**Kick-off: long-range survey aircraft**

Our survey and coastal patrol customers want an unmanned fixed-wing aircraft that takes off and lands vertically. They work from clearings and small decks, without a runway, catapult or net. We plan 40 aircraft a year. It is a premium product: mass and reliability come before price.

**Mission**
- Payloads of 3 to 10 kg, up to 150 mm wide, 200 mm long and 150 mm high, in the nose with a clear view ahead. They need 28 V at 200 W.
- Five hours in the air with the full payload, cruising at 100 km/h.
- Three minutes of hovering per flight, take-off and landing together.

**Limits**
- Take-off mass under 60 kg.
- A cleared pad of 6 by 6 m.
- Transport in a van with a 2.9 m load floor. Two people rig the aircraft with hand tools.

**Loads and surroundings**
- A manoeuvre load factor of 3.8, as for normal-category light aircraft.
- Touchdown at 1 m/s on grass or gravel.
- Outdoor use in sun, showers and up to 40 °C.

**Safety**
- The ground crew must be able to stop all propulsion from a point at least 1 m from any turning propeller.

**Our shop**
We are a small builder of composite aircraft. We have no autoclave, and at this volume there is no money for hardened tools for plastic parts. Hand work on each airframe is acceptable, but fitting parts by filing is not.

The designer's answer:

**Two flights in one aircraft**

I start with power, because hovering and cruising ask for very different amounts. I allow 35 kg for the dry aircraft, 10 kg of payload and 8 kg of fuel: 53 kg, or 520 N.

In cruise I assume a lift-to-drag ratio of 10, since parked rotors and legs hang in the air. That is 52 N at 27.8 m/s, or 1.45 kW. A propeller at 65 percent needs 2.2 kW, and the generator adds about 0.45 kW. Batteries alone would have to deliver some 14 kWh in five hours. At 200 Wh/kg they weigh about 70 kg, more than the whole aircraft may. So cruise runs on petrol.

Hover on four 750 mm rotors takes 130 N from each. With a disc of 0.44 m² and a figure of merit of 0.65 that is 2.2 kW a rotor, 8.8 kW in all. An engine sized for that would loaf at a third of its power for five hours. I separate the two jobs: four electric rotors lift, and a 4.4 kW two-stroke pushes.

The propeller goes behind the pod, because the payload wants the nose. A single tail boom would have to pass through its disc, so two booms at offset 582 carry the rotors, the lift batteries and an inverted-U tail. The front discs end at station 692 and the rear ones begin near 1,238, counted aft from the nose tip. The wing chord at the booms, 838 to 1,198, lies between them. The rotors lean 3 degrees inboard to give yaw control.

**A wing that fits the van**

The wing has about 1.43 m², which needs a lift coefficient of 0.77 in cruise. Its 4.83 m span must come apart. A joint on the centreline would give two halves short enough for the van, but would sit at the largest bending moment, inside the pod. I split the wing at the booms' outer faces. An outer wing with its spar root is then 2.0 m long.

The root of the main spar, a 35 by 31 carbon tube, slides 254 mm into a 40 by 35.2 centre tube that runs through both booms. At 3.8 g an outer wing carries about 657 N at 764 mm: 502 N m over 1,619 mm³, or 310 MPa, and about 290 with the wing's own weight taken off. I can't run that tube to the tip, where the wing is only 34 mm thick at offset 2,110. From offset 1,231 a 22 by 18 tube carries on, lapped 150 mm into the first in two turned bushes. It sees 206 N m over 577 mm³, or 357 MPa, if the skins take nothing. The centre tube sees more at the pod's saddles: 980 N m over 2,515 mm³, or 390 MPa before the booms' weight is taken off.

One M5 thumb screw locks each wing on the rear tube. Floating connectors with twelve contacts join as the parts slide together, so no cable has to be plugged in by hand.

**Shells, plates and printed corners**

Forty airframes a year is less than one a week, so one set of moulds is enough. The shells are carbon fabric in epoxy on a thin foam core, 1.5 mm thick and 750 g/m², cured under vacuum. Those of pod and booms part at their widest line and have 3 degrees of draft. The skins of ailerons and elevator are 1.0 mm. Solid laminate of equal stiffness would weigh more, and formed aluminium would need press tools.

Frames and most ribs are flat carbon-epoxy plate of 3, 2 and 1.5 mm, cut by router because a laser chars the epoxy, with holes that locate tubes and longerons. Phenolic laminate would weigh a tenth less, but it is at most a fifth as stiff. Boom hatches, fairings, lips and brackets are sintered PA12: shaped parts in dozens, without tools. The tank is rotationally moulded HDPE. A 0.5 mm titanium shield covers the firewall, because the muffler reaches 350 °C.

**Drives**

Each lift motor gives 5 N m continuously and 8 N m at peak. An evenly loaded hover at 4,200 rpm needs 2,200 W / 440 rad/s = 5.0 N m. With 10 kg in the nose the centre of mass moves to station 878, and the front pair carries 57 percent: 147 N and about 5.7 N m each. That is above the continuous rating but below the peak. Motor and controller share a bent tray of 5 mm aluminium, screwed between two formers; the motor has its own bearings.

Each boom holds two 12-cell packs of 5.5 Ah, 977 Wh in the aircraft. Using 80 percent at 10.4 kW gives 4.5 minutes. Each boom draws about 117 A, and its plugs are rated at 180 A. The generator recharges the packs in flight.

The engine needs 2.7 kW at 6,500 rpm, or 4.0 N m against 6 rated. It sits on four rubber isolators. The pusher clears the ground by 188 mm.

Bought servos drive the control surfaces through equal 28 mm arms and horns. For the elevator I take a hinge-moment coefficient of 0.4 at 33 m/s: 1.7 N m against 2 rated and 3.2 peak. An aileron needs 1.4 N m, and the small rudders less. The throttle servo turns the butterfly directly with up to 0.3 N m; shaft friction is still to be measured.

**Wires, fuel and the way in**

Battery leads stay inside each boom. Signal and charging cables cross behind the main tube, and the tail leads climb inside the fins. Pump, filter and filler stand in a drained tub, so a leak there runs overboard under the wing, away from the muffler.

Frames, tank and rails go together first, then the pod shells close round them. Booms and wings are built and wired open, then closed. In the field the booms slide onto the wing tubes with the stabilizer between them, and the outer wings follow. The packs lift out through a hatch in each boom, the control surfaces' servos have their own covers, and the engine comes off with four nuts once its hose and cables are undone.

**What holds and what doesn't yet**

- Payload mass and size: met. The box goes in through an opening about 180 mm wide and slides aft through the nose frame, until its centre is at station 400. There the trim range is 2.5 to 10 kg.
- View ahead: missed. The carbon nose is closed, so a camera needs a nose of its own with a window. That nose must replace the closed one before release, and the model doesn't have it yet. Still to be worked out are the window's size, from the camera's field of view, its material, which differs for daylight and infrared, and a new place for the cooling inlets under the chin, where the window would sit.
- Supply: met on rating, with a 600 W generator behind the 200 W outlet. Charging takes another 200 W, and engine, radios and autopilot about 75 W, which leaves 125 W for servos and lights.
- Five hours: to be tested. 2.7 kW at 0.5 kg/kWh burns 1.35 kg/h, so 8 kg lasts 5.9 hours. Each kilogram over 35 kg dry costs three quarters of an hour at the same take-off mass. With harness, paint and glue I estimate about 36.5 kg, which at 53 kg leaves fuel for only 4.8 hours. So the aircraft takes off at 53.5 kg with 7 kg of fuel. At 1.36 kg/h that lasts 5.1 hours, and the margin is thin: 0.2 kg.
- 100 km/h: to be tested; engine power is sufficient.
- Three minutes of hover: 4.5 calculated. The front motors' temperature at full payload is to be tested.
- Under 60 kg: met at 53.5 kg, if the first airframe weighs 36.5; a kilogram or two more still fits.
- Pad: 4.83 by 2.55 m with the rotors parked fits on 6 by 6 m, with 0.59 m beyond each wing tip. Whether it lands that accurately in wind is to be tested.
- Van: met. The longest piece is a boom with its front rotor parked ahead, 2.55 m against 2.9.
- Rigging by two people with hand tools: thumb screws and hex keys do it; to be tried.
- 3.8 g: to be tested by proof load, with the outer spar and the centre tube watched. First their stresses must be set against the maker's bending strength.
- Touchdown at 1 m/s: to be tested. Four evenly loaded feet of 15 N/mm press 40 of their 45 mm if lift stops at contact. With 10 kg in the nose the front pair comes close to its limit, at 44 mm; if a drop test bottoms it, it needs stiffer feet. The force is 2.4 kN, or 4.6 g, more than the flight case, so legs and hard points must be worked out for it.
- Weather: to be tested. Covers have lapped seams without gaskets, so some rain gets in and leaves through drains. Each bay of the nose has its own, in the two front ones just ahead of the frame, at the lowest point. Without it, water would stand 33 mm deep ahead of the cradle. The power unit needs its fan on a hot day. The bare distribution board still needs a coating against drips, and the epoxy a cure that keeps it stiff in sunlit skins, whose temperature is to be measured.
- Stop from 1 m: met. A switch under the left wing cuts ignition and inhibits the lift controllers, about 1.2 m from the nearest disc. Arming plugs then cut the supply to each boom's rotors.
- 40 a year: one mould set covers it; the hand hours are not costed.
- No filing: not shown. Frames have 0.12 mm of room inside the skins, a gap that must be set from the measured scatter of hand-laid shells.
- Price: not costed.

One more weak spot is vibration. Two blades shake the motor trays at 140 Hz in hover, but at 170 Hz at the brief peak speed. In 4 mm sheet with side flanges of 20 mm, the trays' lowest mode is estimated at 168 Hz. There the two would coincide, and a tray that cracks in hover drops the aircraft. So the sheet is 5 mm and the side flanges are 25 mm deep, which costs 0.25 kg for all four. The sheet's stiffness grows with the cube of its thickness, by 1.95, and the deeper flanges keep pace. That lifts the mode by the root of 1.95, to about 235 Hz. The formers and screws that hold the trays give a little too, so the figure needs a ground run.

design.py (build123d, millimetres) builds the pieces and their assembly, and ends with product, the parts list, where each made piece names the folder of its shop programs. Its other words: bodies: what moves as one, the first standing still; joins: how the copies of a body hold; joints: a tree, each at 0 in the pose drawn; loops: pins that close a linkage; cables: drawn only; order: each copy with the way it comes from, and how far; show: about six seconds of the product at work; carries: the load of its use; yearly: how many are made in a year; spec: the ratings, loads, sizes and flows of such a product; drives: what moves each axis; tools: tool points with their payload; balances: it walks, flies, swims or balances. Part 1 of 5:

FILE: design.py
"""Twin-boom VTOL fixed-wing UAV: four electric lift rotors and a petrol pusher.

Offsets (x) run to the right from the centreline, stations (-y) aft from the nose tip, heights (z) up from a datum that the legs hold STANCE above the floor."""

import math
from bisect import bisect
from collections import namedtuple
from functools import cache
from itertools import accumulate

from build123d import *


Hull = namedtuple("Hull", "rows nose tail")  # rows: station, centre, half width, bottom, widest line, top, fullness; domes: depth, fullness
Root = namedtuple("Root", "wall hull middle lead trail thick")  # the wing joint; the hull and its offset; the fillet's reach ahead of and behind the wing, and its depth at the hull
Control = namedtuple("Control", "name hinge droop throw left")  # the hinge as on the right side

# Bonding and walls
BOND = 0.15  # a glue line
SEAM = 0.09  # half of the bonded seam between two half shells
FRAME_GAP = 0.12  # between a cut frame and its skin
DRAFT, OVERRUN = 3, 30  # of the moulds, and how far they run on past a skin's trimmed end
SKIN, SURFACE_SKIN, PRINT_WALL = 1.5, 1.0, 1.2  # carbon sandwich of 750 and of 500 g/m2, and sintered covers
FRAME_PLATE, RIB_PLATE, WEB_PLATE = 3, 2, 1.5
TAPE, POD_LAP, BOOM_LAP, TAIL_LAP = 0.3, 12.5, 7.5, 25  # the carbon tape behind a seam, and how far it reaches behind each skin
CORE_GAP = 0.1  # the resin between a control surface's skin and its foam core

# Pod
POD_Z = 430
POD = Hull(((0, 0, 124, 282, POD_Z, 556, 2.5), (200, 0, 125, 280, POD_Z, 557, 2.5), (420, 0, 128, 276, POD_Z, 561, 2.7), (660, 0, 132.5, 271, POD_Z, 566, 3.3),
            (750, 0, 132.5, 271, POD_Z, 568, 3.4), (950, 0, 124, 278, POD_Z, 565, 3.4), (1140, 0, 110, 290, POD_Z, 546, 3.4)), (420, 2.15), None)
NOSE_JOINT, POD_END = 612, 1140
BELLY_END = 1124  # the lower skin stops short, so that the engine can sway on its rubber
NOSE_COVER_Z, NOSE_COVER_END = 486, 446
HATCH_Z, HATCH_FRONT, HATCH_SHOULDER = 502, 652, (132, 692)
HATCH_NOTCH = (106, 1123)  # width and front edge, round the air box
PANEL_FRONT, PANEL_END, PANEL_WIDEST, PANEL_REAR_HALF = 787, 1065, (106, 885), 98
NOSE_ANTENNA, NOSE_ANTENNA_Z, NOSE_RING_D, NOSE_PUCK_D = 521, 567, 115, 78
NOSE_SCREWS, HATCH_SCREWS = (130, 260, 380), (735, 905, 1080)  # stations
PANEL_SCREWS = ((32, 800), (50, 1054))
NOSE_FRAME, NOSE_CRADLE, TANK_FRAME, MAIN_FRAME, FIREWALL = 446, 220, 780, 914.5, 1119.5  # middle stations
PAYLOAD_BOLTS = ((58, 534), (-58, 534), (86, 335), (-86, 335))  # four M5 on the payload bulkhead
PAYLOAD_DOWELS, PAYLOAD_PLUG, PAYLOAD_FLOOR = ((108, 430), (-108, 400)), (0, 540), 330
SUMP = 840  # the tank's floor falls to this station from both ends
TANK = Hull(((630, 0, 115, 302, 408, 436, 3.4), (SUMP, 0, 115, 290, 408, 436, 3.4), (950, 0, 108, 294, 408, 436, 3.4), (1103, 0, 97, 308, 408, 436, 3.4)), (50, 2.6), (50, 2.6))
TANK_WALL, TANK_PAD, TANK_COLLAR, COLLAR_WIDTH, FILLER, FILLER_D = 2, 15, 4, 6, 1036, 30
POD_LONGERON, RAIL, RAIL_X, TRAY_Z, TRAY = (90, 494), 8, 78, 458, (630, 901)
TRAY_SCREWS = (690, 796)
TUB, TUB_HALF, TUB_FLOOR, TUB_DEPTH, TUB_BOSS, TUB_DRAIN = (954, 1089), 85, 2, 12, 6, 24
NECK_D, NECK_H, HEAD_D, HEAD, HOSE_Z, VENT_Z, CLUNK_D = 32, 76, 42, (503, 538), 521, 533, 20
FUEL_WAY, FUEL_OUTLET = 985, 115  # station of the vent and drain hoses, and their outlets from the middle of a centre wing panel
SADDLE_X, SADDLE_THICK, SADDLE_RING = 72, 12, 5
ALTIMETER_Z, SWITCH_SEAT = 290, (636, 60)
AIR_D, AIR_INLETS, AIR_OUTLETS = 8, ((18, 28, 40), (7, 21)), ((1070, 1085, 1100), (392, 406))  # flush holes: under the chin by stations and offsets, in the sides by stations and heights
NOSE_DRAINS, BELLY_DRAINS = (210, 436, 590), (705, 790, 923)  # in the nose, one for each bay

# Equipment on the tray and in the fuel tub: offset, station, and size across, along and up
BACKUP, POWER_UNIT, RADIO = ((0, 651), (106, 36, 40)), ((0, 712), (124, 76, 36)), ((38, 782), (66, 48, 18))
AUTOPILOT, BOARD, BOARD_HOLES, STANDOFF = ((58, 860), (44, 80, 24)), ((-20, 856), (108, 88, 1.6)), (98, 78), 14
FAN, FAN_HOLES, FAN_BORE, FAN_HUB, FAN_STRUT, FAN_POST = ((-14, POWER_UNIT[0][1]), (60, 60, 15)), 50, 57, 29, 2.4, 6  # on posts over the power unit's fins
BOARD_PLUGS = {"power": (-32, 36), "payload": (2, 37), "radios": (28, 37), "autopilot": (46, 0), "right wing": (26, -38), "engine": (2, -38), "left wing": (-24, -38), "belly": (-47, 0)}
FUEL_X = 60
PUMP, FILTER, ENGINE_UNIT = ((FUEL_X, 1024), (28, 64, 28)), ((-FUEL_X, 1024), (22, 56, 25)), (508, (90, 44, 22))

# Engine
THRUST_Z, ENGINE_FACE, PROPELLER_FACE, PUSHER_HUB, SPINNER_TIP = 360, 1140.5, 1326, 32, 1456
SPINNER_D, SPINNER_PLATE, PUSHER_BOLTS = 98, 5, 34
SHIELD, ISOLATOR_H, ISOLATOR_SQUARE, ENGINE_SQUARE, ENGINE_PLATE = 0.5, 15, 100, 52, 4
THROTTLE = (28, 66)  # aft of the engine's face, above its axis
GROMMETS, GROMMET_D, UNION_D = ((63, 521), (68, 502)), 10, 8  # cables pass the firewall on the right, fuel on the left
PUSHER_BLADE = ((14, 16, -16, 0, 30), (45, 17, -17, 30, 20), (90, 20, -22, 28, 10), (150, 22, -25, 18, 7), (220, 20, -22, 12.5, 5), (290, 14, -17, 9.5, 3.4), (325, 9, -14, 8.5, 2.4), (342, 2, -11, 8, 1.4))

# Wing
WING_Z, WING_EDGE, ROOT_CHORD, TIP_EDGE, TIP_CHORD = 460, 838, 360, 891, 206
POD_JOINT, BOOM_JOINT, WING_ROOT, WING_TIP = 192, 497, 664, 2345
THICKNESS, CAMBER = 0.15, 0.02  # of the chord
MAIN_TUBE, REAR_TUBE, CONDUIT, TUBE_Z = 950, 1093, 1020, 466  # stations and height
JOINER_D, SOCKET_D, CENTRE_D, REAR_D, REAR_WALL, REAR_SOCKET_D, PLUG_D = 35, 42, 40, 14, 2, 16, 16  # 290 MPa in the main spar's root at 3.8 g and 53 kg
MAIN_PLAY, REAR_PLAY = 0.2, 0.3  # in the tubes that slide together in the field
PLUG_FLAT, PLUG_NOSE, PLUG_RIM, SOCKET_RIM = 7, (12, 7), (20, 1.5), (19, 0.8)  # the connectors' key, nose and flanges
REAR_REACH, LOCK_X, LOCK_Z, LOCK_HOLE = 900, 688, 485, 5.5
RIB_OFFSETS = (915, 1230, 1545, 1820, 2110)
SPAR_ROOT, SPAR_WALL, OUTER_SPAR_D, SPAR_LAP, SPAR_BUSH = 410, 2, 22, 150, 20  # the main spar's root is the joiner; the outer spar laps into its other end
TIP_RIB = 10
FITTING, FITTING_D = (2030, 1004), 12  # under the wings, clear of all propellers: the pitot probe on the right, the ignition switch on the left
AILERON = (1550, 2314)
PANEL_EDGE, STRIP_WIDTH, STRIP_PITCH = 1062, 22, 123  # the screws' pitch
PANEL_TAIL, PANEL_PITCH = 1170, 142  # station and pitch of the screws that hold the panel from below
WING_ANTENNA, WING_ANTENNA_Z, WING_RING_D, WING_PUCK_D, COAX_WAY = (450, 1143), 483, 84, 48, (1128, 465)
POD_TRAIL = ((110, 1166), (118, 1167), (130, 1170), (140, 1174), (150, 1179), (162, 1188), (177, 1198), (POD_JOINT, 1198))  # offset and station of the trailing edge beside the engine
ROOT_STEP, ROOT_ROOM = 1.2, 60  # the edge of a fillet on its hull, and the angle from which the fillet is solid
# Tip cap: offset, leading edge, trailing edge, thickness
TIP_CAP = ((WING_TIP, 891, 1097, 31), (2376, 891, 1097, 30), (2390, 893, 1085, 26), (2402, 902, 1046, 19), (2409, 915, 1008, 12), (2413, 932, 976, 6))
STRAKE, FAIRING_END = ((143, 1060), (122, 1160)), ((106, 1139), (122, 1168))
LIGHT_BOARD, LIGHT_SCREWS, LIGHT_Z, CAP_SCREWS = ((2362, 982), (13, 160, 1.6)), (925, 1035), 461, (940, 1005)

# Booms; their offsets count from the boom's own middle, outboard
BOOM_X, BOOM_Z, BOOM_NOSE, BOOM_END, SEAM_ARC = 582, 437, 185, 1862, (44, 1842)
CONE_X, CONE_END = -11, 2350
BOOM = Hull(((BOOM_NOSE, 0, 58.5, 382, BOOM_Z, 535, 4), (1755, 0, 58.5, 382, BOOM_Z, 535, 4), (1820, 0, 53, 387, BOOM_Z, 534, 3.7), (1885, 0, 46, 395, BOOM_Z, 533, 3.3),
             (2018, -7, 34, 416, 456, 529, 2.8), (2100, -10, 28, 431, 468, 526, 2.6), (2170, CONE_X, 23, 443, 477, 524, 2.5), (CONE_END, CONE_X, 9, 477, 497, 516, 2.2)), (60, 2.0), (16, 2.0))
ROOTS = Root(POD_JOINT, POD, 0, 88, None, 66), Root(BOOM_JOINT, BOOM, BOOM_X, 26.5, 26.5, 62), Root(WING_ROOT, BOOM, BOOM_X, 36, 56, 62)
ROTORS, MOUNT_Z, CANT = (317, 1613), 485, 3  # the rotors lean inboard, for yaw
MOUNT, MOUNT_HALF, MOUNT_SHEET, MOUNT_RADIUS, MOUNT_FLANGES, MOUNT_RELIEF, MOUNT_BOLTS = (40, -165), 38, 5, 6, (25, 23), 3, (17, -16)
MOTOR_D, MOTOR_H, MOTOR_SEAT, MOTOR_BOLTS, ROTOR_BOLTS, ROTOR_HUB, ROTOR_PILOT, CLAMP_PLATE = 68, 80, 130, 40, 26, 16, 15, (36, 3)
COLLAR, COLLAR_X, COLLAR_Z, VENT, VENT_AT = (80, 104), -3, 538, (78, 44), 101
CONTROLLER, CONTROLLER_HOLES = (48, 92, 24), (34, 70)
# Blades: radius, leading and trailing edge as seen along the axis, pitch angle, thickness
LIFT_BLADE = ((12, 13, -13, 0, 14), (32, 20, -20, 8, 13), (62, 25, -26, 19, 9), (100, 30, -37, 20, 7), (150, 30, -40, 15, 6), (200, 27, -37, 11.5, 5), (250, 22, -31, 9, 4.2),
              (300, 16, -24, 8, 3.4), (345, 9, -19, 7, 2.6), (365, 2, -17, 6.5, 2), (375, -9, -16, 6, 1))
MOTOR_FORMERS, PACK_FORMER, BAY_FORMERS = (276, 483, 1447, 1654, 1754), 611, (760, 887, 1319)  # middle stations
LONGERON_D, LONGERON_X, LONGERON_Z, STRIP_START = 8, 44, (408, 494), 250
TAIL_TUBE_D, TAIL_TUBE_Z, TAIL_TUBE_END, CONE_FORMER = 16, 456, 2160, 1900
PACK, PACKS, FLOOR_Z, STOP_SCREW = (72, 180, 50), (702, 882), 391, 1130
PACK_PLUG, PACK_SOCKET, PIN_PITCH = (36, 16, 18), 39, 18  # the socket is in a pack's end, this far up
BAY_DRAIN = 21  # a drain lies this far ahead of each bay former, where water gathers in cruise
PACK_NOSE, STOP_TOWER = 12, 82
LANE_X, LANE_Z, FUSE, FUSE_AT = 42, (417, 443), (10, 32, 18), (1056, 465)  # the cables' lane beside the packs, and the charging fuse
BOOM_HATCH, HATCH_RADIUS, LATCH, LATCH_SCREW, LATCH_Z = (102, 973, 1296), 24, (58, 985, 1055), 1008, 526
ARMING, ARMING_RING, ARMING_PLUG, ARMING_Z = 932, (80, 56), (56, 34), 538
LEGS, LEG_RAKE, LEG_D, LEG_WALL, LEG_LENGTH, LEG_SOCKET, LEG_BOLTS, HARD_POINT = (547, 1383), 8, 20, 1.5, 530, 46.5, 24, 126
CRADLE_WALL, CRADLE_BLOCK, SPINE = 2.5, (62, 34), 8  # the hard point: its walls, the block round the socket and the inserts, and its spine
FOOT_D, FOOT_H, FOOT_TOE = 50, 73, 18
RAKE = math.radians(LEG_RAKE)
STANCE = (LEG_LENGTH - LEG_SOCKET + FOOT_H - FOOT_TOE) * math.cos(RAKE) + (FOOT_D / 2 - FOOT_TOE) * math.sin(RAKE) + FOOT_TOE - BOOM.rows[0][3]  # the pusher clears the floor by 188

# Tail
STAB_Z, STAB_EDGE, STAB_CHORD, STAB_JOINT, ELEVATOR_HALF = 805, 2277, 218, 497, 472
STAB_SPAR, STAB_SPAR_D, STAB_PINS, PIN_D, PIN_REACH, STAB_PLUG, STAB_RIBS = 2335, 12, (2305, 2394), 8, 20, 2364, 200
FIN_TOP, FIN_X, FIN_LEAN, FIN_SWEEP, FIN_TRAIL, CORNER_R = 750, 562, 0.04, 0.4, 2438, 55  # lean and sweep a millimetre of height
FIN = ((492, 1985, 26), (528, 2008, 44), (560, 2072, 44), (620, 2145, 38), (690, 2198, 34), (FIN_TOP, 2236, 31))  # height, leading edge, thickness
CORNER = ((0, 2236, FIN_TRAIL, 31), (30, 2253, 2462, 31.5), (60, 2270, 2484, 32), (90, 2277, 2495, 32.7))  # angle, leading and trailing edge, thickness
FIN_WAY, RUDDER_Z, RUDDER_HALF, RUDDER_CHORD, RUDDER_GAP = 2300, 640, 94.5, 60, 1  # the gap at each end lets the nylon grow in the sun
FIN_SPAR, FIN_SPAR_ENDS, SPIGOT, SPIGOT_END = 104, (467.5, 760), 13, 2330  # the spar ahead of the rudder's hinge, and the heights of its ends; the corner's spigot
GUSSET = ((2070, 451), (2160, 451), (2186, 520), (2160, 520), (2125, 474), (2070, 464))  # stations and heights

# Control surfaces, from the hinge line: x along it, y forward, z up
SURFACE_CHORD, SURFACE_NOSE, SURFACE_GAP, SHROUD = 72, 10.5, 2, 7
HINGE_D, HINGE_BORE, HINGE_WEB, LUG, HORN_RIB, HORN_NOTCH = 3, 3.25, 15, 4, 11, (12, -7)
ARM, ARM_THICK, LINK, HORN, SERVO_LEAD, ROD_END_REACH = 28, 3, 58, 5, 52, 21
SERVO, SERVO_EARS, SERVO_HOLES, SERVO_FACE = (40.4, 20, 26.7, 10), 54.5, (-34.85, 14.65), -14.1  # a standard 40 x 20 servo
SERVO_WINDOW, COVER_SCREWS, BRACKET_HALF = (-59, 15, 18, 77), ((-48.5, 27), (-48.5, 70)), 9

ON_PLANE, UNDER_PLANE = (Align.CENTER, Align.CENTER, Align.MIN), (Align.CENTER, Align.CENTER, Align.MAX)
UP, DOWN, FORE, AFT, RIGHT, LEFT = (0, 0, 1), (0, 0, -1), (0, 1, 0), (0, -1, 0), (1, 0, 0), (-1, 0, 0)
CORNERWISE = Rot(48, 0, 0)  # long sintered pieces lie across the printer's chamber


# ---------------------------------------------------------------- placing

def at(x, station, z):
    return Vector(x, -station, z)


def aim(point, z_dir, x_dir=None):
    return Plane(point, x_dir=x_dir, z_dir=z_dir).location


def upright(station, z, x=0):
    """The place of a frame across the aircraft: x to the right, y up, z aft."""
    return aim(at(x, station, z), AFT, RIGHT)


def keyed(x, station, z, way):
    """The place of a connector that faces one way, with its flat on top."""
    return aim(at(x, station, z), way, Vector(UP).cross(Vector(way)))


def mirrored(place, even="x"):
    """The place on the left side for a piece that is even along that axis of its own."""
    plane, flip = Plane(place), lambda v: Vector(-v.X, v.Y, v.Z)
    return aim(flip(plane.origin), flip(plane.z_dir) * (-1 if even == "z" else 1), flip(plane.x_dir) * (-1 if even == "x" else 1))


def both(*places, even="x"):
    return [*places, *(mirrored(place, even) for place in places)]


def ring(place, circle, count, z, start=0):
    return [place * Rot(0, 0, start + 360 * k / count) * Pos(circle / 2, 0, z) for k in range(count)]


def solve(function, low, high):
    """Where a steady function passes zero."""
    for _ in range(40):
        middle = (low + high) / 2
        low, high = (middle, high) if function(middle) * function(low) > 0 else (low, middle)
    return low


def left_hand(piece, lie=Location()):
    """The mirror image of a right-hand piece, built in the same lie."""
    with BuildPart() as left:
        add(lie * (lie.inverse() * piece).mirror(Plane.YZ))
    return left.part


def laid(piece, lie):
    with BuildPart() as across_chamber:
        add(lie * piece)
    return across_chamber.part


# ---------------------------------------------------------------- hulls: pod, booms, tail cones, tank

def blend(rows, at):
    """The row at a place, on curves that pass through the given rows and never overshoot them."""
    rates = [[(v - u) / (b[0] - a[0]) for u, v in zip(a, b)] for a, b in zip(rows, rows[1:])]
    slopes = [rates[0], *([2 * p * q / (p + q) if p * q > 0 else 0 for p, q in zip(a, b)] for a, b in zip(rates, rates[1:])), rates[-1]]
    k = min(max(bisect([r[0] for r in rows], at) - 1, 0), len(rows) - 2)
    h = rows[k + 1][0] - rows[k][0]
    t = (at - rows[k][0]) / h
    return [(1 + 2 * t) * (1 - t) ** 2 * a + t * (1 - t) ** 2 * h * p + t * t * (3 - 2 * t) * b + t * t * (t - 1) * h * q for a, b, p, q in zip(rows[k], rows[k + 1], slopes[k], slopes[k + 1])]


@cache
def hull_row(hull, station):
    """Centre, half width, bottom, widest line, top and fullness at a station, with the domed ends."""
    _, x, half, low, mid, top, full = blend(hull.rows, station)
    for dome, depth in ((hull.nose, station - hull.rows[0][0]), (hull.tail, hull.rows[-1][0] - station)):
        if dome and depth < dome[0]:
            f = (1 - (1 - depth / dome[0]) ** dome[1]) ** (1 / dome[1])
            half, low, top = half * f, mid + (low - mid) * f, mid + (top - mid) * f
    return x, half, low, mid, top, full


def hull_point(hull, station, angle, side):
    """A point of the skin: the angle runs from the right rim (0) to the left one (180), above (side 1) or below (-1)."""
    x, half, low, mid, top, full = hull_row(hull, station)
    c, s = math.cos(math.radians(angle)), math.sin(math.radians(angle))
    r, high = (abs(c) ** full + abs(s) ** full) ** (-1 / full), top - mid if side > 0 else mid - low
    return Vector(x + (half - math.tan(math.radians(DRAFT)) * high * r * s) * r * c, -station, mid + side * high * r * s)


def hull_plane(hull, station, angle, side, inset=0.0):
    """The plane that touches the skin there, set in by a wall; it faces outward."""
    along = hull_point(hull, station + 0.001, angle, side) - hull_point(hull, station - 0.001, angle, side)
    across = hull_point(hull, station, angle + 0.01, side) - hull_point(hull, station, angle - 0.01, side)
    out = across.normalized().cross(along.normalized()).normalized() * side
    return Plane(hull_point(hull, station, angle, side) - out * inset, x_dir=along, z_dir=out)


def hull_arc(hull, station, side, inset, flat):
    """Points across half of the hull, a wall inside the skin; flat keeps them in one plane."""
    places = [hull_plane(hull, station, 180 * k / 20, side, inset).origin for k in range(21)]
    y, mid = sum(p.Y for p in places) / len(places), hull_row(hull, station)[3]
    return [Vector(p.X, y if flat else p.Y, mid if k in (0, 20) else p.Z) for k, p in enumerate(places)]


def curve(points):
    return Edge.make_spline(points, parameters=list(range(len(points))))


def lines(*points):
    return [Edge.make_line(a, b) for a, b in zip(points, points[1:])]


def hull_wire(hull, station, inset=0.0, side=0, skirt=0.0, flat=True):
    """The outline at a station: all round, or one half with a skirt past the widest line."""
    if side:
        arc = hull_arc(hull, station, side, inset, flat)
        flare = Vector(skirt * math.tan(math.radians(DRAFT)), 0, 0)
        return Wire([curve(arc), *lines(arc[-1], arc[-1] - flare - Vector(0, 0, side * skirt), arc[0] + flare - Vector(0, 0, side * skirt), arc[0])])
    above, below = (hull_arc(hull, station, way, inset, flat) for way in (1, -1))
    below = [above[0], *(Vector(p.X, above[0].Y if flat else p.Y, p.Z) for p in below[1:-1]), above[-1]]
    return Wire([curve(above), curve(below[::-1])])


@cache
def hull_body(hull, start, end, inset=0.0, side=0, skirt=0.0):
    """The hull between two stations, lofted through sections that lie closer at the domed ends."""
    tips = [row[0] for row, dome in ((hull.rows[0], hull.nose), (hull.rows[-1], hull.tail)) if dome]
    start, end = max(start, tips[0] + 0.04), min(end, tips[1] - 0.04) if hull.tail else end
    fine = [start + (end - start) * (1 - math.cos(math.pi * k / 600)) / 2 for k in range(601)]
    step = lambda s: min([30, *(hull_row(hull, (start + end) / 2)[1] / 8 + abs(s - tip) / 8 for tip in tips)])
    run = [0, *accumulate(math.hypot(b - a, hull_row(hull, b)[1] - hull_row(hull, a)[1]) / step(a) for a, b in zip(fine, fine[1:]))]
    count = max(round(run[-1]), 6)
    stations = [start, *(fine[bisect(run, run[-1] * k / count)] for k in range(1, count)), end]
    return Solid.make_loft([hull_wire(hull, s, inset, side, skirt, flat=s in (start, end)) for s in stations])


def hull_band(hull, start, end, outer, inner, side=1):
    """The layer between two depths under half of a hull's skin, run on past both stations."""
    return hull_body(hull, start - OVERRUN, end + OVERRUN, outer, side, 1).cut(hull_body(hull, start - OVERRUN - 8, end + OVERRUN + 8, inner, side, 6))


@cache
def hull_skin(hull, start, end, wall, side):
    """A moulded half shell between two stations, trimmed just short of the parting."""
    parting = hull_row(hull, (start + end) / 2)[3] + side * SEAM
    with BuildPart() as skin:
        add(hull_band(hull, start, end, 0, wall, side))
        add(block((-300, 300), (start, end), (parting, parting + side * 300)), mode=Mode.INTERSECT)
    return skin.part


def hull_seat(hull, station, x=None, z=None, side=1):
    """The place on the right of the skin at an offset or a height; it faces outward."""
    miss = lambda angle: hull_point(hull, station, angle, side).Z - z if x is None else hull_point(hull, station, angle, side).X - x
    return hull_plane(hull, station, solve(miss, 0.1, 90), side).location


def hull_flank(hull, station, z):
    """How far the skin lies from the hull's middle at a height."""
    _, half, low, mid, top, full = hull_row(hull, station)
    rise = (z - mid) / ((top if z > mid else low) - mid)
    return (half - math.tan(math.radians(DRAFT)) * abs(z - mid)) * (1 - rise ** full) ** (1 / full)


def hull_outline(hull, station, inset, datum):
    """A section as a flat face, with its heights counted from a datum."""
    above, below = ([Vector(p.X, p.Z - datum) for p in hull_arc(hull, station, side, inset, True)] for side in (1, -1))
    return Face(Wire([curve(above[::-1]), curve([above[0], *below[1:-1], above[-1]])]))


def boom_bar(inset, length=500):
    """The boom's even section, at a depth under its skin, about station 0."""
    return Solid.extrude(upright(-length / 2, 0) * hull_outline(BOOM, CONDUIT, inset, 0), (0, -length, 0))


def block(x, stations, z):
    """A box between two offsets, two stations and two heights."""
    return Solid.make_box(abs(x[1] - x[0]), abs(stations[1] - stations[0]), abs(z[1] - z[0]), Plane((min(x), -max(stations), min(z))))


# ---------------------------------------------------------------- aerofoils: wing, tail, fairings, legs, blades

def foil_point(foil, u, side, inset=0.0):
    """A point of an aerofoil (chord, thickness, camber, trailing edge), at u squared of the chord: x aft, y up."""
    chord, thick, camber, edge = foil

    def place(u):
        x = u * u
        half = 5 * thick * (0.2969 * u - 0.126 * x - 0.3516 * x ** 2 + 0.2843 * x ** 3 - 0.1036 * x ** 4) + edge / 2 * x
        return Vector(chord * x, side * half + 4 * camber * x * (1 - x))

    way = (place(u + 1e-5) - place(u - 1e-5)).normalized()
    return place(u) + Vector(way.Y, -way.X) * side * inset


def foil_arcs(foil, inset=0.0, side=0, blunt=1.0):
    """Points along an aerofoil's upper (1) and lower (-1) face, a wall inside the skin, where they end that blunt."""
    last = 1.0
    if side:
        last = 1.035
    elif inset > 0:
        while (foil_point(foil, last, 1, inset) - foil_point(foil, last, -1, inset)).Y < blunt:
            last -= 0.002
    return {way: [foil_point(foil, last * (k / 20) ** 1.15, way, inset) for k in range(21)] for way in (1, -1)}


def foil_wire(plane, foil, inset=0.0, side=0, skirt=0.0, blunt=1.0):
    """An aerofoil on a plane, a wall inside the skin: whole, or one half run on past its chord line with a skirt."""
    arcs = foil_arcs(foil, inset, side, blunt)
    if side:
        nose, tail = arcs[side][0], arcs[side][-1]
        floor = tail.Y - side * skirt
        edges = [curve(arcs[side]), *lines(tail, Vector(tail.X + skirt / 2, floor), Vector(nose.X - abs(floor) / 12, floor), nose)]
    else:
        edges = [curve(arcs[1]), *lines(arcs[1][-1], arcs[-1][-1]), curve(arcs[-1][::-1])]
    return plane * Wire(edges)


def across(x, station, z):
    """The plane of a wing section at an offset: its x runs aft from the leading edge, its y up."""
    return Plane(at(x, station, z), x_dir=AFT, z_dir=LEFT)


def wing_section(x):
    """Plane and aerofoil of the wing at an offset."""
    t = (x - WING_ROOT) / (WING_TIP - WING_ROOT) if x > BOOM_X else 0
    chord = ROOT_CHORD + (TIP_CHORD - ROOT_CHORD) * t
    return across(x, WING_EDGE + (TIP_EDGE - WING_EDGE) * t, WING_Z), (chord, THICKNESS * chord, CAMBER * chord, 2 * SEAM)


def stab_section(x):
    return across(x, STAB_EDGE, STAB_Z), (STAB_CHORD, THICKNESS * STAB_CHORD, 0, 2 * SEAM)


def foil_height(section, station, side, inset=0.0):
    """The height of a wing section's upper or lower face at a station."""
    plane, foil = section
    return plane.origin.Z + foil_point(foil, solve(lambda u: foil_point(foil, u, side, inset).X - station - plane.origin.Y, 0.01, 1.02), side, inset).Y


@cache
def panel_body(section, start, end, inset=0.0, side=0, skirt=0.0):
    """A straight-tapered panel between two offsets."""
    return Solid.make_loft([foil_wire(*section(x), inset, side, skirt) for x in (start, end)], ruled=True)


def panel_skin(section, start, end, wall, side, windows=()):
    """The moulded upper or lower skin of a panel; its trailing edge runs out in a bevel."""
    parting = section(start)[0].origin.Z + side * SEAM
    with BuildPart() as trim:
        add(block((start, end), (0, 3000), (parting, parting + side * 100)))
        for plan in windows:
            add(prism(plan, parting - 150, parting + 150), mode=Mode.SUBTRACT)
    with BuildPart() as skin:
        add(panel_body(section, start - 5, end + 5, 0, side, 2))
        add(panel_body(section, start - 15, end + 15, wall, side, 6), mode=Mode.SUBTRACT)
        add(trim.part, mode=Mode.INTERSECT)
    return skin.part


def setback(inset, sweep):
    """How far an inner leading edge moves aft, so that a wall keeps its thickness where that edge is swept."""
    return inset * (math.hypot(1, sweep) - 1)


def root_wire(root, angle, inset, sunk=False):
    """A section of a root fairing, so far round its fillet from the wing (0) to the hull (90); a sunk one lies flat inside the hull."""
    reach, flare, way = math.sin(math.radians(angle)), 1 - math.cos(math.radians(angle)), math.copysign(1, root.wall - root.middle)
    flank = lambda station, z: root.middle + way * (hull_flank(root.hull, station, z) + ROOT_STEP)
    width, depth = abs(root.wall - flank(WING_EDGE, WING_Z)), THICKNESS * ROOT_CHORD
    front = WING_EDGE - root.lead * flare + setback(inset, root.lead / width * math.tan(math.radians(angle)))
    rear = WING_EDGE + ROOT_CHORD + root.trail * flare if root.trail else blend(POD_TRAIL, root.wall + (POD_TRAIL[0][0] - root.wall) * reach)[1]
    offset_at = lambda station, z: flank(WING_EDGE, WING_Z) - way * (width / 2 + inset) if sunk else root.wall + (flank(station, z) - root.wall) * reach
    upper, lower = ([at(offset_at(front + p.X, WING_Z + p.Y), front + p.X, WING_Z + p.Y) for p in arc]
                    for arc in foil_arcs((rear - front, depth + (root.thick - depth) * flare, CAMBER * ROOT_CHORD, 0.8), inset).values())
    return Wire([curve(upper), *lines(upper[-1], lower[-1]), curve(lower[::-1])])


@cache
def root_body(root, angle=90, inset=0.0):
    """The wing's root, which runs round an elliptic fillet until it lies along the hull, and from there straight into it."""
    fillet_wires, foot = [root_wire(root, angle * k / 10, inset) for k in range(11)], root_wire(root, angle, inset, sunk=True)
    faces = [Face(fillet_wires[0]), *Shell.make_loft(fillet_wires).faces(), *Shell.make_loft([fillet_wires[-1], foot], ruled=True).faces(), Face(foot)]
    return Solid(Shell(faces)).fix()


def rib_outline(section, inset):
    """A rib's outline as a flat face: x is the station, y the height over the chord line."""
    plane, foil = section
    return Face(foil_wire(Plane((-plane.origin.Y, 0, 0)), foil, inset))


# ---------------------------------------------------------------- pod: skins and covers

NOSE_SEATS = both(*(hull_seat(POD, station, z=NOSE_COVER_Z + 9) for station in NOSE_SCREWS))
HATCH_SEATS = both(*(hull_seat(POD, station, z=HATCH_Z + 8) for station in HATCH_SCREWS))
PANEL_SEATS = [place for x, station in PANEL_SCREWS for place in both(hull_seat(POD, station, x=x))]
MASTER_AT = hull_seat(POD, SWITCH_SEAT[0], x=SWITCH_SEAT[1], side=-1)
INLETS = both(*(hull_seat(POD, station, x=x, side=-1) for station in AIR_INLETS[0] for x in AIR_INLETS[1]))
OUTLETS = both(*(hull_seat(POD, station, z=z, side=-1) for station in AIR_OUTLETS[0] for z in AIR_OUTLETS[1]))
NOSE_DRAINS_AT, DRAINS = ([hull_plane(POD, station, 90, -1).location for station in stations] for stations in (NOSE_DRAINS, BELLY_DRAINS))
ALTIMETER_AT = NOSE_JOINT + FRAME_PLATE + 11
WING_HOLES = ((MAIN_TUBE, CENTRE_D + 0.6), (REAR_TUBE, REAR_D + 0.6), (CONDUIT, 22), (FUEL_WAY, 8))  # station and diameter
SUNK = Pos(0, 0, -SKIN - 2 * BOND)  # from a cover's face down to the insert under it


@cache
def hatch_plan(gap):
    """What lies aft of the main hatch's arched front edge."""
    half, shoulder = HATCH_SHOULDER
    with BuildSketch() as plan:
        with BuildLine():
            ThreePointArc((half, -shoulder - gap), (0, -HATCH_FRONT - gap), (-half, -shoulder - gap))
            Polyline((-half, -shoulder - gap), (-half, -POD_END - 30), (half, -POD_END - 30), (half, -shoulder - gap))
        make_face()
    return plan.sketch


@cache
def panel_plan(gap):
    half, widest = PANEL_WIDEST
    with BuildSketch() as plan:
        with BuildLine() as edge:
            Polyline((0, -PANEL_FRONT), (half + 4, -PANEL_FRONT), (PANEL_REAR_HALF, -PANEL_END), (0, -PANEL_END))
            mirror(edge.edges(), Plane.YZ)
        make_face()
        corners = [v for v in plan.vertices() if abs(v.X) > 1]
        fillet([v for v in corners if -v.Y < widest], 86)
        fillet([v for v in plan.vertices() if abs(v.X) > 90 and -v.Y > PANEL_END - 1], 6)
        if gap:
            offset(amount=-gap)
    return plan.sketch


@cache
def slot_plan(x, station, width, length, radius):
    """A round-cornered window, or a round one if the radius is half of both sizes."""
    with BuildSketch() as plan:
        with Locations((x, -station)):
            if width == length == 2 * radius:
                Circle(radius)
            else:
                RectangleRounded(width, length, radius)
    return plan.sketch


def plan_of(*corners):
    """A flat plan through corners of offset and station."""
    with BuildSketch() as plan:
        Polygon(*((x, -station) for x, station in corners), align=None)
    return plan.sketch


def prism(plan, low, high):
    return Solid.extrude(Pos(0, 0, low) * plan.face(), (0, 0, high - low))


@cache
def flatted_plan(d, flat):
    with BuildSketch() as plan:
        Circle(d / 2)
        with Locations((0, flat + d / 2)):
            Rectangle(d, d, mode=Mode.SUBTRACT)
    return plan.sketch


def plug_hole():
    """The hole that clocks a connector."""
    return flatted_plan(PLUG_D + 0.15, PLUG_FLAT + 0.075)


def socket_seat(place):
    """The same through a printed wall, with a recess on whose floor the socket's flange stops."""
    with BuildPart() as seat:
        extrude(plug_hole(), -3)
        Cylinder(SOCKET_RIM[0] / 2 + 0.15, 2 * SOCKET_RIM[1])
    return place * seat.part


def notch_plan():
    return slot_plan(0, HATCH_NOTCH[1] + 25, HATCH_NOTCH[0], 50, 14)


def antenna_hole_plan():
    return slot_plan(0, NOSE_ANTENNA, 64, 64, 32)


def make_nose_bottom():
    """Air for the avionics enters at its chin, passes the bulkhead's windows and leaves beside the tank's rear end."""
    with BuildPart() as shell:
        add(hull_skin(POD, 0, NOSE_JOINT - BOND, SKIN, -1))
        with Locations(*INLETS, *NOSE_DRAINS_AT):
            Hole(AIR_D / 2, 5)
    return shell.part


def make_nose_top():
    with BuildPart() as shell:
        add(hull_skin(POD, 0, NOSE_JOINT - BOND, SKIN, 1))
        add(block((-200, 200), (0, NOSE_COVER_END + 0.4), (NOSE_COVER_Z - 0.4, 600)), mode=Mode.SUBTRACT)
        add(prism(antenna_hole_plan(), HATCH_Z, 600), mode=Mode.SUBTRACT)
    return shell.part


def make_nose_cover():
    with BuildPart() as cover:
        add(hull_skin(POD, 0, NOSE_JOINT - BOND, SKIN, 1))
        add(block((-200, 200), (0, NOSE_COVER_END - 0.4), (NOSE_COVER_Z + 0.4, 600)), mode=Mode.INTERSECT)
        with Locations(*NOSE_SEATS):
            Hole(1.7, 4)
    return cover.part


def make_pod_bottom():
    with BuildPart() as shell:
        add(hull_skin(POD, NOSE_JOINT + BOND, BELLY_END, SKIN, -1))
        with Locations(at(0, ALTIMETER_AT, 272)):
            Hole(9, 8)
        with Locations(MASTER_AT):
            Hole(6.05, 5)
        with Locations(*OUTLETS, *DRAINS):
            Hole(AIR_D / 2, 5)
    return shell.part


def make_pod_top():
    with BuildPart() as shell:
        add(hull_skin(POD, NOSE_JOINT + BOND, POD_END, SKIN, 1))
        add(prism(hatch_plan(-0.4), HATCH_Z - 0.4, 600), mode=Mode.SUBTRACT)
        for station, d in WING_HOLES:
            with Locations(aim(at(0, station, TUBE_Z), RIGHT)):
                Hole(d / 2, 150)
    return shell.part


def make_main_hatch():
    with BuildPart() as hatch:
        add(hull_skin(POD, NOSE_JOINT + BOND, POD_END, SKIN, 1))
        add(prism(hatch_plan(0.4), HATCH_Z + 0.4, 600), mode=Mode.INTERSECT)
        for plan in (panel_plan(0), notch_plan()):
            add(prism(plan, HATCH_Z + 4, 600), mode=Mode.SUBTRACT)
        with Locations(*HATCH_SEATS):
            Hole(1.7, 4)
    return hatch.part


def make_access_panel():
    with BuildPart() as panel:
        add(hull_band(POD, PANEL_FRONT, PANEL_END, 0, SKIN))
        add(prism(panel_plan(0.7), HATCH_Z, 600), mode=Mode.INTERSECT)
        with Locations(*PANEL_SEATS):
            Hole(1.8, 4)
    return panel.part


def pod_lip(region, stations, seats, rib=None):
    """A lip that is bonded under the skin along a seam, with bosses for the inserts of the cover's screws"""
    with BuildPart() as lip:
        add(hull_band(POD, *stations, SKIN + BOND, SKIN + BOND + 1.8))
        add(region, mode=Mode.INTERSECT)
        if rib:
            add(hull_band(POD, *stations, SKIN + 1, SKIN + 12) & rib)
        for seat in seats:
            with Locations(seat * SUNK):
                with Locations((0, 0, -0.5)):
                    Cylinder(4.5, 7, align=UNDER_PLANE)
                Hole(2, 9)
    return lip.part


def ribbed_lip(offsets, stations, heights, seats, rib_z):
    return pod_lip(block(offsets, stations, heights), stations, seats, block(offsets, (stations[0] + 1, stations[1] - 1), (rib_z - 4.5, rib_z)))


def make_nose_lip():
    """The upper edges of lip and rib are cut back square where the nose is flat."""
    top = NOSE_COVER_Z + 16
    with BuildPart() as lip:
        add(ribbed_lip((-200, 200), (16, 392), (NOSE_COVER_Z - 13, top), NOSE_SEATS, NOSE_COVER_Z))
        for depth, z in ((SKIN + BOND + 1, top), (SKIN + 10.5, NOSE_COVER_Z)):
            waterline = (hull_body(POD, 0, NOSE_SCREWS[1], depth, 1, 1) & block((-200, 200), (0, NOSE_SCREWS[0] - 10), (z, 600))).faces().sort_by(Axis.Z)[0]
            add(Solid.extrude(Pos(0, 0, 1) * waterline, (0, 0, -6)), mode=Mode.SUBTRACT)
    return lip.part


@cache
def make_right_hatch_lip():
    return ribbed_lip((0, 200), (720, 1095), (HATCH_Z - 13, HATCH_Z + 14), HATCH_SEATS[:3], HATCH_Z + 12)


def make_left_hatch_lip():
    return left_hand(make_right_hatch_lip())


def make_front_hatch_lip():
    return pod_lip(prism(hatch_plan(-14) - hatch_plan(9), HATCH_Z - 8, 600), (HATCH_FRONT - 14, HATCH_SHOULDER[1] + 9), (),
                   prism(hatch_plan(-6) - hatch_plan(-1), HATCH_Z - 7, 600))


def make_panel_lip():
    with BuildSketch() as plan:
        add(panel_plan(-12))
        add(panel_plan(5.5), mode=Mode.SUBTRACT)
        with Locations(*((side * x, -station) for x, station in PANEL_SCREWS for side in (1, -1))):
            Circle(10)
    return pod_lip(prism(plan.sketch, HATCH_Z + 15, 600), (PANEL_FRONT - 12, PANEL_END + 12), PANEL_SEATS)


SEAM_BAYS = dict(zip("ABCDE", ((NOSE_CRADLE, NOSE_FRAME), (NOSE_FRAME, NOSE_JOINT - FRAME_PLATE / 2), (NOSE_JOINT + FRAME_PLATE / 2, TANK_FRAME), (TANK_FRAME, MAIN_FRAME), (MAIN_FRAME, FIREWALL))))


def seam_strip(front, rear):
    """Carbon tape, laid wet behind the seam between the upper and lower skins, from one frame to the next"""
    def section(station):
        def inside(rise, depth):
            seats = [Plane(hull_seat(POD, station, z=POD_Z + side * rise, side=side)) for side in (1, -1)]
            return min(seat.origin.X - depth / seat.z_dir.X for seat in seats)
        outer, inner = ([(inside(max(abs(z), 0.5), depth), -station, z) for z in (POD_LAP, 0, -POD_LAP)] for depth in (SKIN + BOND, SKIN + BOND + TAPE))
        return Wire.make_polygon([*outer, *inner[::-1]])
    start, end = front + FRAME_PLATE / 2 + 0.4, rear - FRAME_PLATE / 2 - 0.4
    return Solid.make_loft([section(start + (end - start) * k / 8) for k in range(9)])


def make_antenna_base():
    with BuildPart() as base:
        with Locations(at(0, NOSE_ANTENNA, NOSE_ANTENNA_Z)):
            Cylinder(NOSE_RING_D / 2, 20, align=UNDER_PLANE)
        chamfer(base.faces().sort_by(Axis.Z)[-1].edges(), 2)
        add(hull_body(POD, NOSE_ANTENNA - 70, NOSE_ANTENNA + 70, -BOND, 1, 1), mode=Mode.SUBTRACT)
        with Locations(at(0, NOSE_ANTENNA, NOSE_ANTENNA_Z)):
            Cylinder(31.5, 7, align=UNDER_PLANE)  # spigot through the skin
            Hole(5, 8)
            with GridLocations(30, 0, 2, 1):
                Hole(1.7, 8)
        with Locations(at(0, NOSE_ANTENNA, NOSE_ANTENNA_Z - 7)):
            with GridLocations(30, 0, 2, 1):
                Hole(3.25, 2)
    return base.part


# ---------------------------------------------------------------- pod: frames, tank and trays

def pod_outline(station, thick=FRAME_PLATE):
    """The outline of a frame about that station, with y as the height."""
    return hull_outline(POD, station + (thick / 2 if station > 720 else -thick / 2), SKIN + FRAME_GAP, 0)


def tank_outline(station, grown):
    return hull_outline(TANK, station + math.copysign(COLLAR_WIDTH / 2, SUMP - station), -grown, 0)


def nose_frame(station):
    """A ring with a ledge for the payload floor."""
    with BuildSketch() as frame:
        add(pod_outline(station))
        with Locations((0, PAYLOAD_FLOOR + 95)):
            RectangleRounded(190, 190, 32, mode=Mode.SUBTRACT)
        with Locations(*PAYLOAD_BOLTS):
            Circle(6, mode=Mode.SUBTRACT)  # for the driver of the nose bolts
    return frame.sketch


def make_nose_frame():
    with BuildPart() as frame:
        extrude(nose_frame(NOSE_FRAME), FRAME_PLATE / 2, both=True)
    return frame.part


def make_nose_cradle():
    with BuildPart() as cradle:
        with BuildSketch():
            add(pod_outline(NOSE_CRADLE))
            with Locations((0, PAYLOAD_FLOOR + 150)):
                Rectangle(300, 300, mode=Mode.SUBTRACT)
        extrude(amount=FRAME_PLATE / 2, both=True)
    return cradle.part


def joint_frame(station, bolt_d, dowel_d, sills):
    """One of the two frames of the payload joint, with windows between the given heights."""
    with BuildSketch() as frame:
        add(pod_outline(station))
        for low, high in sills:
            with Locations((0, (low + high) / 2)):
                RectangleRounded(132, high - low, 8, mode=Mode.SUBTRACT)
        for places, d in ((PAYLOAD_BOLTS, bolt_d), (PAYLOAD_DOWELS, dowel_d)):
            with Locations(*places):
                Circle(d / 2, mode=Mode.SUBTRACT)
        with Locations(PAYLOAD_PLUG):
            add(plug_hole(), mode=Mode.SUBTRACT)
    return frame.sketch


def make_nose_ring():
    with BuildPart() as frame:
        extrude(joint_frame(NOSE_JOINT - FRAME_PLATE / 2, 5.6, 6.3, ((PAYLOAD_FLOOR, 515),)), FRAME_PLATE / 2, both=True)
        with Locations(*((x, ALTIMETER_Z + 6) for x in (-10, 10))):
            Hole(4)  # room for the altimeter's screw heads
    return frame.part


def make_front_bulkhead():
    with BuildPart() as frame:
        extrude(joint_frame(NOSE_JOINT + FRAME_PLATE / 2, 7.1, 6.05, ((322, 372), (466, 515))), FRAME_PLATE / 2, both=True)
        with Locations(*((x, ALTIMETER_Z + 6) for x in (-10, 10))):
            Hole(1.7)
        with Locations(POD_LONGERON, (-POD_LONGERON[0], POD_LONGERON[1])):
            Hole(LONGERON_D / 2 + 0.1)
        with Locations(*((side * RAIL_X, TRAY_Z - RAIL / 2) for side in (1, -1))):
            Box(RAIL + 0.2, RAIL + 0.2, 20, mode=Mode.SUBTRACT)
    return frame.part


FLOOR_ENDS = (NOSE_CRADLE - 20, NOSE_JOINT - 0.5)


def make_payload_floor():
    with BuildPart() as floor:
        with BuildSketch():
            RectangleRounded(116, FLOOR_ENDS[1] - FLOOR_ENDS[0], 6)
            with GridLocations(0, 90, 1, 4):
                SlotOverall(52, 34, rotation=90, mode=Mode.SUBTRACT)
            with GridLocations(84, 45, 2, 8):
                Circle(2.75, mode=Mode.SUBTRACT)  # for the payload's screws
        extrude(amount=FRAME_PLATE / 2, both=True)
    return floor.part


def tank_frame(station, top):
    with BuildSketch() as frame:
        add(pod_outline(station))
        with Locations((0, top + 100)):
            Rectangle(300, 200, mode=Mode.SUBTRACT)
        add(tank_outline(station, TANK_COLLAR), mode=Mode.SUBTRACT)
        with Locations(*((side * RAIL_X, TRAY_Z - RAIL / 2) for side in (1, -1))):
            Rectangle(RAIL + 0.2, RAIL + 0.2, mode=Mode.SUBTRACT)
    return frame.sketch


def make_tank_frame():
    with BuildPart() as frame:
        extrude(tank_frame(TANK_FRAME, TRAY_Z - 3), FRAME_PLATE / 2, both=True)
    return frame.part


def make_main_frame():
    with BuildPart() as frame:
        with BuildSketch():
            add(tank_frame(MAIN_FRAME, HATCH_Z - 16))
            with Locations(*((side * (POD_LONGERON[0] - 7), POD_LONGERON[1] - 6) for side in (1, -1))):
                RectangleRounded(38, 32, 8)  # ears round the longerons and over the saddles' bolts
            for place, d in ((POD_LONGERON, LONGERON_D + 0.2), ((SADDLE_X, TUBE_Z + 4), 6.6)):
                with Locations(place, (-place[0], place[1])):
                    Circle(d / 2, mode=Mode.SUBTRACT)
        extrude(amount=FRAME_PLATE / 2, both=True)
    return frame.part


def firewall_plan():
    with BuildSketch() as plan:
        add(pod_outline(FIREWALL, FRAME_PLATE + 2 * SHIELD))
        with Locations((0, THRUST_Z)):
            with GridLocations(ISOLATOR_SQUARE, ISOLATOR_SQUARE, 2, 2):
                Circle(4.05, mode=Mode.SUBTRACT)
        with Locations(*GROMMETS):
            Circle(GROMMET_D / 2, mode=Mode.SUBTRACT)
        with Locations((-FUEL_X, HOSE_Z)):
            Circle(UNION_D / 2 + 0.1, mode=Mode.SUBTRACT)
        for (x, z), d in (((SADDLE_X, TUBE_Z), 6.6), (POD_LONGERON, LONGERON_D + 0.2), ((ENGINE_UNIT[1][0] / 2 - 10, ENGINE_UNIT[0] + 14), 3.4)):
            with Locations((x, z), (-x, z)):
                Circle(d / 2, mode=Mode.SUBTRACT)
    return plan.sketch


def make_firewall():
    with BuildPart() as wall:
        extrude(firewall_plan(), FRAME_PLATE / 2, both=True)
    return wall.part


def make_heat_shield():
    with BuildPart() as shield:
        extrude(firewall_plan(), SHIELD / 2, both=True)
    return shield.part


def saddle_plan(bore, reach, rise):
    """A ring round a wing tube, with a foot that reaches along x to its frame."""
    with BuildSketch() as plan:
        Circle(bore / 2 + SADDLE_RING)
        with Locations((reach / 2, rise)):
            Rectangle(reach, 20)
        fillet([v for v in plan.vertices() if 1 < v.X < reach - 1 and abs(abs(v.Y - rise) - 10) < 0.01], 6)
        Circle(bore / 2, mode=Mode.SUBTRACT)
    return plan.sketch


MAIN_SADDLE = (CENTRE_D + 0.1, MAIN_TUBE - MAIN_FRAME - FRAME_PLATE / 2, 4)  # bore, reach of the foot, rise of its bolt
REAR_SADDLE = (REAR_D + 0.1, FIREWALL - FRAME_PLATE / 2 - REAR_TUBE, 0)


def saddle(bore, reach, rise):
    with BuildPart() as piece:
        extrude(saddle_plan(bore, reach, rise), SADDLE_THICK / 2, both=True)
        with Locations(aim((reach, rise, 0), RIGHT)):
            Hole(3, reach)  # M6, through into the bore
    return piece.part


def make_main_saddle():
    return saddle(*MAIN_SADDLE)


def make_rear_saddle():
    return saddle(*REAR_SADDLE)


def tank_body(inset=0):
    return hull_body(TANK, TANK.rows[0][0], TANK.rows[-1][0], inset)


def make_fuel_tank():
    with BuildPart() as tank:
        add(tank_body())
        add(tank_body(TANK_WALL), mode=Mode.SUBTRACT)
        with Locations(at(0, FILLER, TANK.rows[0][5])):
            Hole(FILLER_D / 2, 10)
    return tank.part


def tank_collar(station):
    with BuildPart() as collar:
        with BuildSketch():
            add(tank_outline(station, TANK_COLLAR - 0.05))
            add(tank_outline(station, 0), mode=Mode.SUBTRACT)
        extrude(amount=COLLAR_WIDTH / 2, both=True)
    return collar.part


def make_front_tank_collar():
    return tank_collar(TANK_FRAME)


def make_rear_tank_collar():
    return tank_collar(MAIN_FRAME)


def make_tank_pad():
    with BuildPart() as pad:
        with BuildSketch():
            RectangleRounded(60, 50, 8)
        extrude(amount=TANK_PAD / 2, both=True)
    return pad.part


RAIL_SPAN = (NOSE_JOINT + 0.5, MAIN_FRAME + FRAME_PLATE / 2)

def make_tray_rail():
    with BuildPart() as rail:
        add(block((-RAIL / 2, RAIL / 2), RAIL_SPAN, (-RAIL / 2, RAIL / 2)))
        with Locations(*(at(0, station, 0) for station in TRAY_SCREWS)):
            Hole(1.5)  # M3
    return rail.part


def feet(unit, side=1, margin=8):
    """Where two screws go up into a unit, across its diagonal."""
    (x, station), (width, length, _) = unit
    return [(side * x + way * (width / 2 - margin), -station + way * (length / 2 - margin)) for way in (1, -1)]


UNIT_SCREWS = [*feet(POWER_UNIT), *feet(RADIO), *feet(RADIO, -1)]
CAGE_SCREWS = [(side * (BACKUP[1][0] / 2 + 6), -BACKUP[0][1]) for side in (1, -1)]
BOARD_POSTS = [(BOARD[0][0] + i * BOARD_HOLES[0] / 2, -BOARD[0][1] + j * BOARD_HOLES[1] / 2) for i in (1, -1) for j in (1, -1)]
TUB_Z = POD_LONGERON[1] + LONGERON_D / 2 + 0.1  # its underside
TUB_SEAT = TUB_Z + TUB_FLOOR + TUB_BOSS


def lugs(unit):
    """Where two screws go down through the foot of a pump or filter, about its middle."""
    width, length, _ = unit[1]
    return [(way * (width / 2 + 3.5), way * (length / 2 - 10)) for way in (1, -1)]


TUB_SCREWS = [(unit[0][0] + x, y - unit[0][1]) for unit in (PUMP, FILTER) for x, y in lugs(unit)]


def make_avionics_tray():
    with BuildPart() as tray:
        with BuildSketch():
            with Locations((0, -sum(TRAY) / 2)):
                RectangleRounded(2 * RAIL_X + 14, TRAY[1] - TRAY[0], 6)
            with Locations(*UNIT_SCREWS, *CAGE_SCREWS, *BOARD_POSTS, *((side * RAIL_X, -station) for side in (1, -1) for station in TRAY_SCREWS)):
                Circle(1.7, mode=Mode.SUBTRACT)
            for (x, station), _ in (POWER_UNIT, BOARD):
                with Locations((x, -station)):
                    RectangleRounded(70, 44, 10, mode=Mode.SUBTRACT)
        extrude(amount=RIB_PLATE / 2, both=True)
    return tray.part


def tub_plan(inset):
    """Its arm reaches the firewall under the fuel union."""
    with BuildSketch() as plan:
        add(slot_plan(0, sum(TUB) / 2, 2 * (TUB_HALF - inset), TUB[1] - TUB[0] - 2 * inset, 8 - inset))
        add(slot_plan(-FUEL_X, FIREWALL - FRAME_PLATE / 2 - 25.3, 26 - 2 * inset, 50 - 2 * inset, 4 - inset))
    return plan.sketch


def make_fuel_tub():
    """Lies under the filler, the pump, the filter and every hose joint in the pod, and drains overboard."""
    floor, rim = TUB_Z + TUB_FLOOR, TUB_Z + TUB_FLOOR + TUB_DEPTH
    with BuildPart() as tub:
        add(prism(tub_plan(0), TUB_Z, rim))
        add(prism(slot_plan(0, sum(TUB) / 2 - 6, 2 * POD_LONGERON[0] + 8, TUB[1] - TUB[0] - 30, 6), TUB_Z, floor))  # ears on the longerons
        add(prism(tub_plan(1.6), floor, rim + 1), mode=Mode.SUBTRACT)
        with Locations(*((x, y, TUB_SEAT) for x, y in TUB_SCREWS)):
            Cylinder(4.5, TUB_BOSS, align=UNDER_PLANE)
            Hole(2, TUB_BOSS + 0.5)
        with Locations(at(0, FILLER, floor)):
            Hole(NECK_D / 2 + 4, TUB_FLOOR)
        with Locations(at(TUB_DRAIN, FUEL_WAY, floor)):
            Cylinder(2.75, 12, align=UNDER_PLANE)  # tail of the drain hose
            Hole(1.6, 12)
        with Locations(at(-TUB_DRAIN, FUEL_WAY, rim)):
            Cylinder(4.5, TUB_DEPTH, align=UNDER_PLANE)  # chimney for the vent hose
            Hole(3, TUB_DEPTH + TUB_FLOOR)
    return tub.part


def make_battery_cage():
    width, length, height = BACKUP[1]
    with BuildPart() as cage:
        Box(width + 4, length + 4, height + 2, align=ON_PLANE)
        with GridLocations(width + 12, 0, 2, 1):
            Box(10, 10, 12, align=ON_PLANE)
            Hole(1.15, 10)
        Box(width + 0.4, length + 0.4, height, align=ON_PLANE, mode=Mode.SUBTRACT)
        Box(width - 20, length + 10, height - 8, align=ON_PLANE, mode=Mode.SUBTRACT)
        Box(width - 20, length - 12, height + 8, align=ON_PLANE, mode=Mode.SUBTRACT)
    return cage.part


def make_autopilot_pad():
    with BuildPart() as pad:
        with BuildSketch():
            RectangleRounded(*AUTOPILOT[1][:2], 4)
        extrude(amount=2.5, both=True)
    return pad.part


def make_distribution_board():
    with BuildPart() as board:
        with BuildSketch():
            RectangleRounded(*BOARD[1][:2], 3)
            with GridLocations(*BOARD_HOLES, 2, 2):
                Circle(1.6, mode=Mode.SUBTRACT)
        extrude(amount=BOARD[1][2])
    return board.part


# ---------------------------------------------------------------- engine mount and spinner

def make_engine_plate():
    with BuildPart() as plate:
        with BuildSketch():
            for angle in (45, -45):
                SlotCenterToCenter(ISOLATOR_SQUARE * math.sqrt(2), 22, rotation=angle)
            Circle(40)
            Circle(20, mode=Mode.SUBTRACT)
            for square in (ISOLATOR_SQUARE, ENGINE_SQUARE):
                with GridLocations(square, square, 2, 2):
                    Circle(3.3, mode=Mode.SUBTRACT)
        extrude(amount=ENGINE_PLATE / 2, both=True)
    return plate.part


SPINNER_POST = (14, 22)  # diameter and height of the post that takes the spinner's screw
SPINNER_STEP = (92, 2)  # the register in the cone's mouth
SPINNER_LENGTH = SPINNER_TIP - PROPELLER_FACE - PUSHER_HUB - SPINNER_PLATE + SPINNER_STEP[1]


def make_spinner_plate():
    with BuildPart() as plate:
        Cylinder(SPINNER_D / 2, SPINNER_PLATE - SPINNER_STEP[1], align=ON_PLANE)
        Cylinder(SPINNER_STEP[0] / 2, SPINNER_PLATE, align=ON_PLANE)
        Cylinder(SPINNER_POST[0] / 2, SPINNER_POST[1], align=ON_PLANE)
        with PolarLocations(PUSHER_BOLTS / 2, 6):
            Hole(2.75)
        Hole(2.1)
        with Locations((0, 0, SPINNER_POST[1])):
            Hole(2.5, 14)  # M5
    return plate.part


def make_spinner():
    radius, bore, wall = SPINNER_D / 2, SPINNER_STEP[0] / 2 + 0.15, 1.6
    post = SPINNER_POST[1] - SPINNER_PLATE + SPINNER_STEP[1] + 0.2
    side = lambda inset, hole: [((radius - inset) * math.cos(t) ** 0.85, (SPINNER_LENGTH - inset) * math.sin(t))
                                for t in (math.acos((hole / (radius - inset)) ** (1 / 0.85)) * k / 10 for k in range(11))]
    outer, inner = side(0, 5), side(wall, 7)[1:]
    with BuildPart() as cone:
        with BuildSketch(Plane.XZ):
            with BuildLine():
                Spline(*outer)
                Polyline(outer[-1], (5, post + 5), (2.75, post + 5), (2.75, post), (7, post), inner[-1])
                Spline(*inner[::-1])
                Polyline(inner[0], (bore, 5), (bore, 0), outer[0])
            make_face()
        revolve(axis=Axis.Z)
    return cone.part


# ---------------------------------------------------------------- control surfaces and their drives; x along the hinge, y forward

def aileron_hinge(x):
    plane, foil = wing_section(x)
    station = foil[0] - plane.origin.Y - SURFACE_CHORD
    return at(x, station, sum(foil_height((plane, foil), station, side) for side in (1, -1)) / 2)


def fin_trail(z):
    return at(FIN_X + FIN_LEAN * (FIN_TOP - z), FIN_TRAIL - FIN_SWEEP * (FIN_TOP - z), z)


AILERON_AT = aim((aileron_hinge(AILERON[0]) + aileron_hinge(AILERON[1])) / 2, UP, Vector(*tuple(aileron_hinge(AILERON[1]) - aileron_hinge(AILERON[0]))[:2]))
AILERON_HALF = (AILERON[1] - AILERON[0]) / 2
AILERON_DROOP = math.degrees(math.asin((AILERON_AT.position.Z - WING_Z) / SURFACE_CHORD))  # the camber line falls to the trailing edge
ELEVATOR_AT = Pos(at(0, STAB_EDGE + STAB_CHORD - SURFACE_CHORD, STAB_Z))
RUDDER_AT = aim(fin_trail(RUDDER_Z) + Vector(FORE) * RUDDER_CHORD * math.hypot(1, FIN_SWEEP), (1, 0, FIN_LEAN), fin_trail(0) - fin_trail(1))


def wedge_plan(chord, inset=0.0):
    """A control surface's section in y and z: a round nose about the hinge and straight flanks."""
    angle = math.asin((SURFACE_NOSE - BOND) / chord)
    radius = SURFACE_NOSE - inset
    tail = (radius - (0.5 if inset else BOND)) / math.sin(angle)
    touch, edge = (-radius * math.sin(angle), radius * math.cos(angle)), (radius - tail * math.sin(angle)) / math.cos(angle)
    with BuildSketch(Plane.YZ) as plan:
        with BuildLine():
            ThreePointArc(touch, (radius, 0), (touch[0], -touch[1]))
            Polyline((touch[0], -touch[1]), (-tail, -edge), (-tail, edge), touch)
        make_face()
    return plan.sketch


def surface_tool(half, inset, skirt):
    """The upper half of a control surface's section, run on under the chord line."""
    angle, radius = math.asin((SURFACE_NOSE - BOND) / SURFACE_CHORD), SURFACE_NOSE - inset
    touch = (-radius * math.sin(angle), radius * math.cos(angle))
    tail = (touch[0] - (touch[1] + 1) / math.tan(angle), -1)
    with BuildPart() as tool:
        with BuildSketch(Plane.YZ):
            with BuildLine():
                RadiusArc(touch, (radius, 0), radius)
                Polyline((radius, 0), (radius + skirt / 12, -skirt), (tail[0] - skirt, -skirt), tail, touch)
            make_face()
        extrude(amount=half, both=True)
    return tool.part


def horn_notch_plan():
    return slot_plan(0, -HORN_NOTCH[1] - 15, HORN_NOTCH[0], 30, 2.5)


def surface_skin(half):
    with BuildPart() as skin:
        add(surface_tool(half + 5, 0, 2))
        add(surface_tool(half + 15, SURFACE_SKIN, 6), mode=Mode.SUBTRACT)
        add(block((-half, half), (-20, 100), (SEAM, 20)), mode=Mode.INTERSECT)
        add(prism(horn_notch_plan(), -1, 20), mode=Mode.SUBTRACT)
    return skin.part


def make_aileron_skin():
    return surface_skin(AILERON_HALF - SURFACE_GAP)


def make_elevator_skin():
    return surface_skin(ELEVATOR_HALF - SURFACE_GAP)
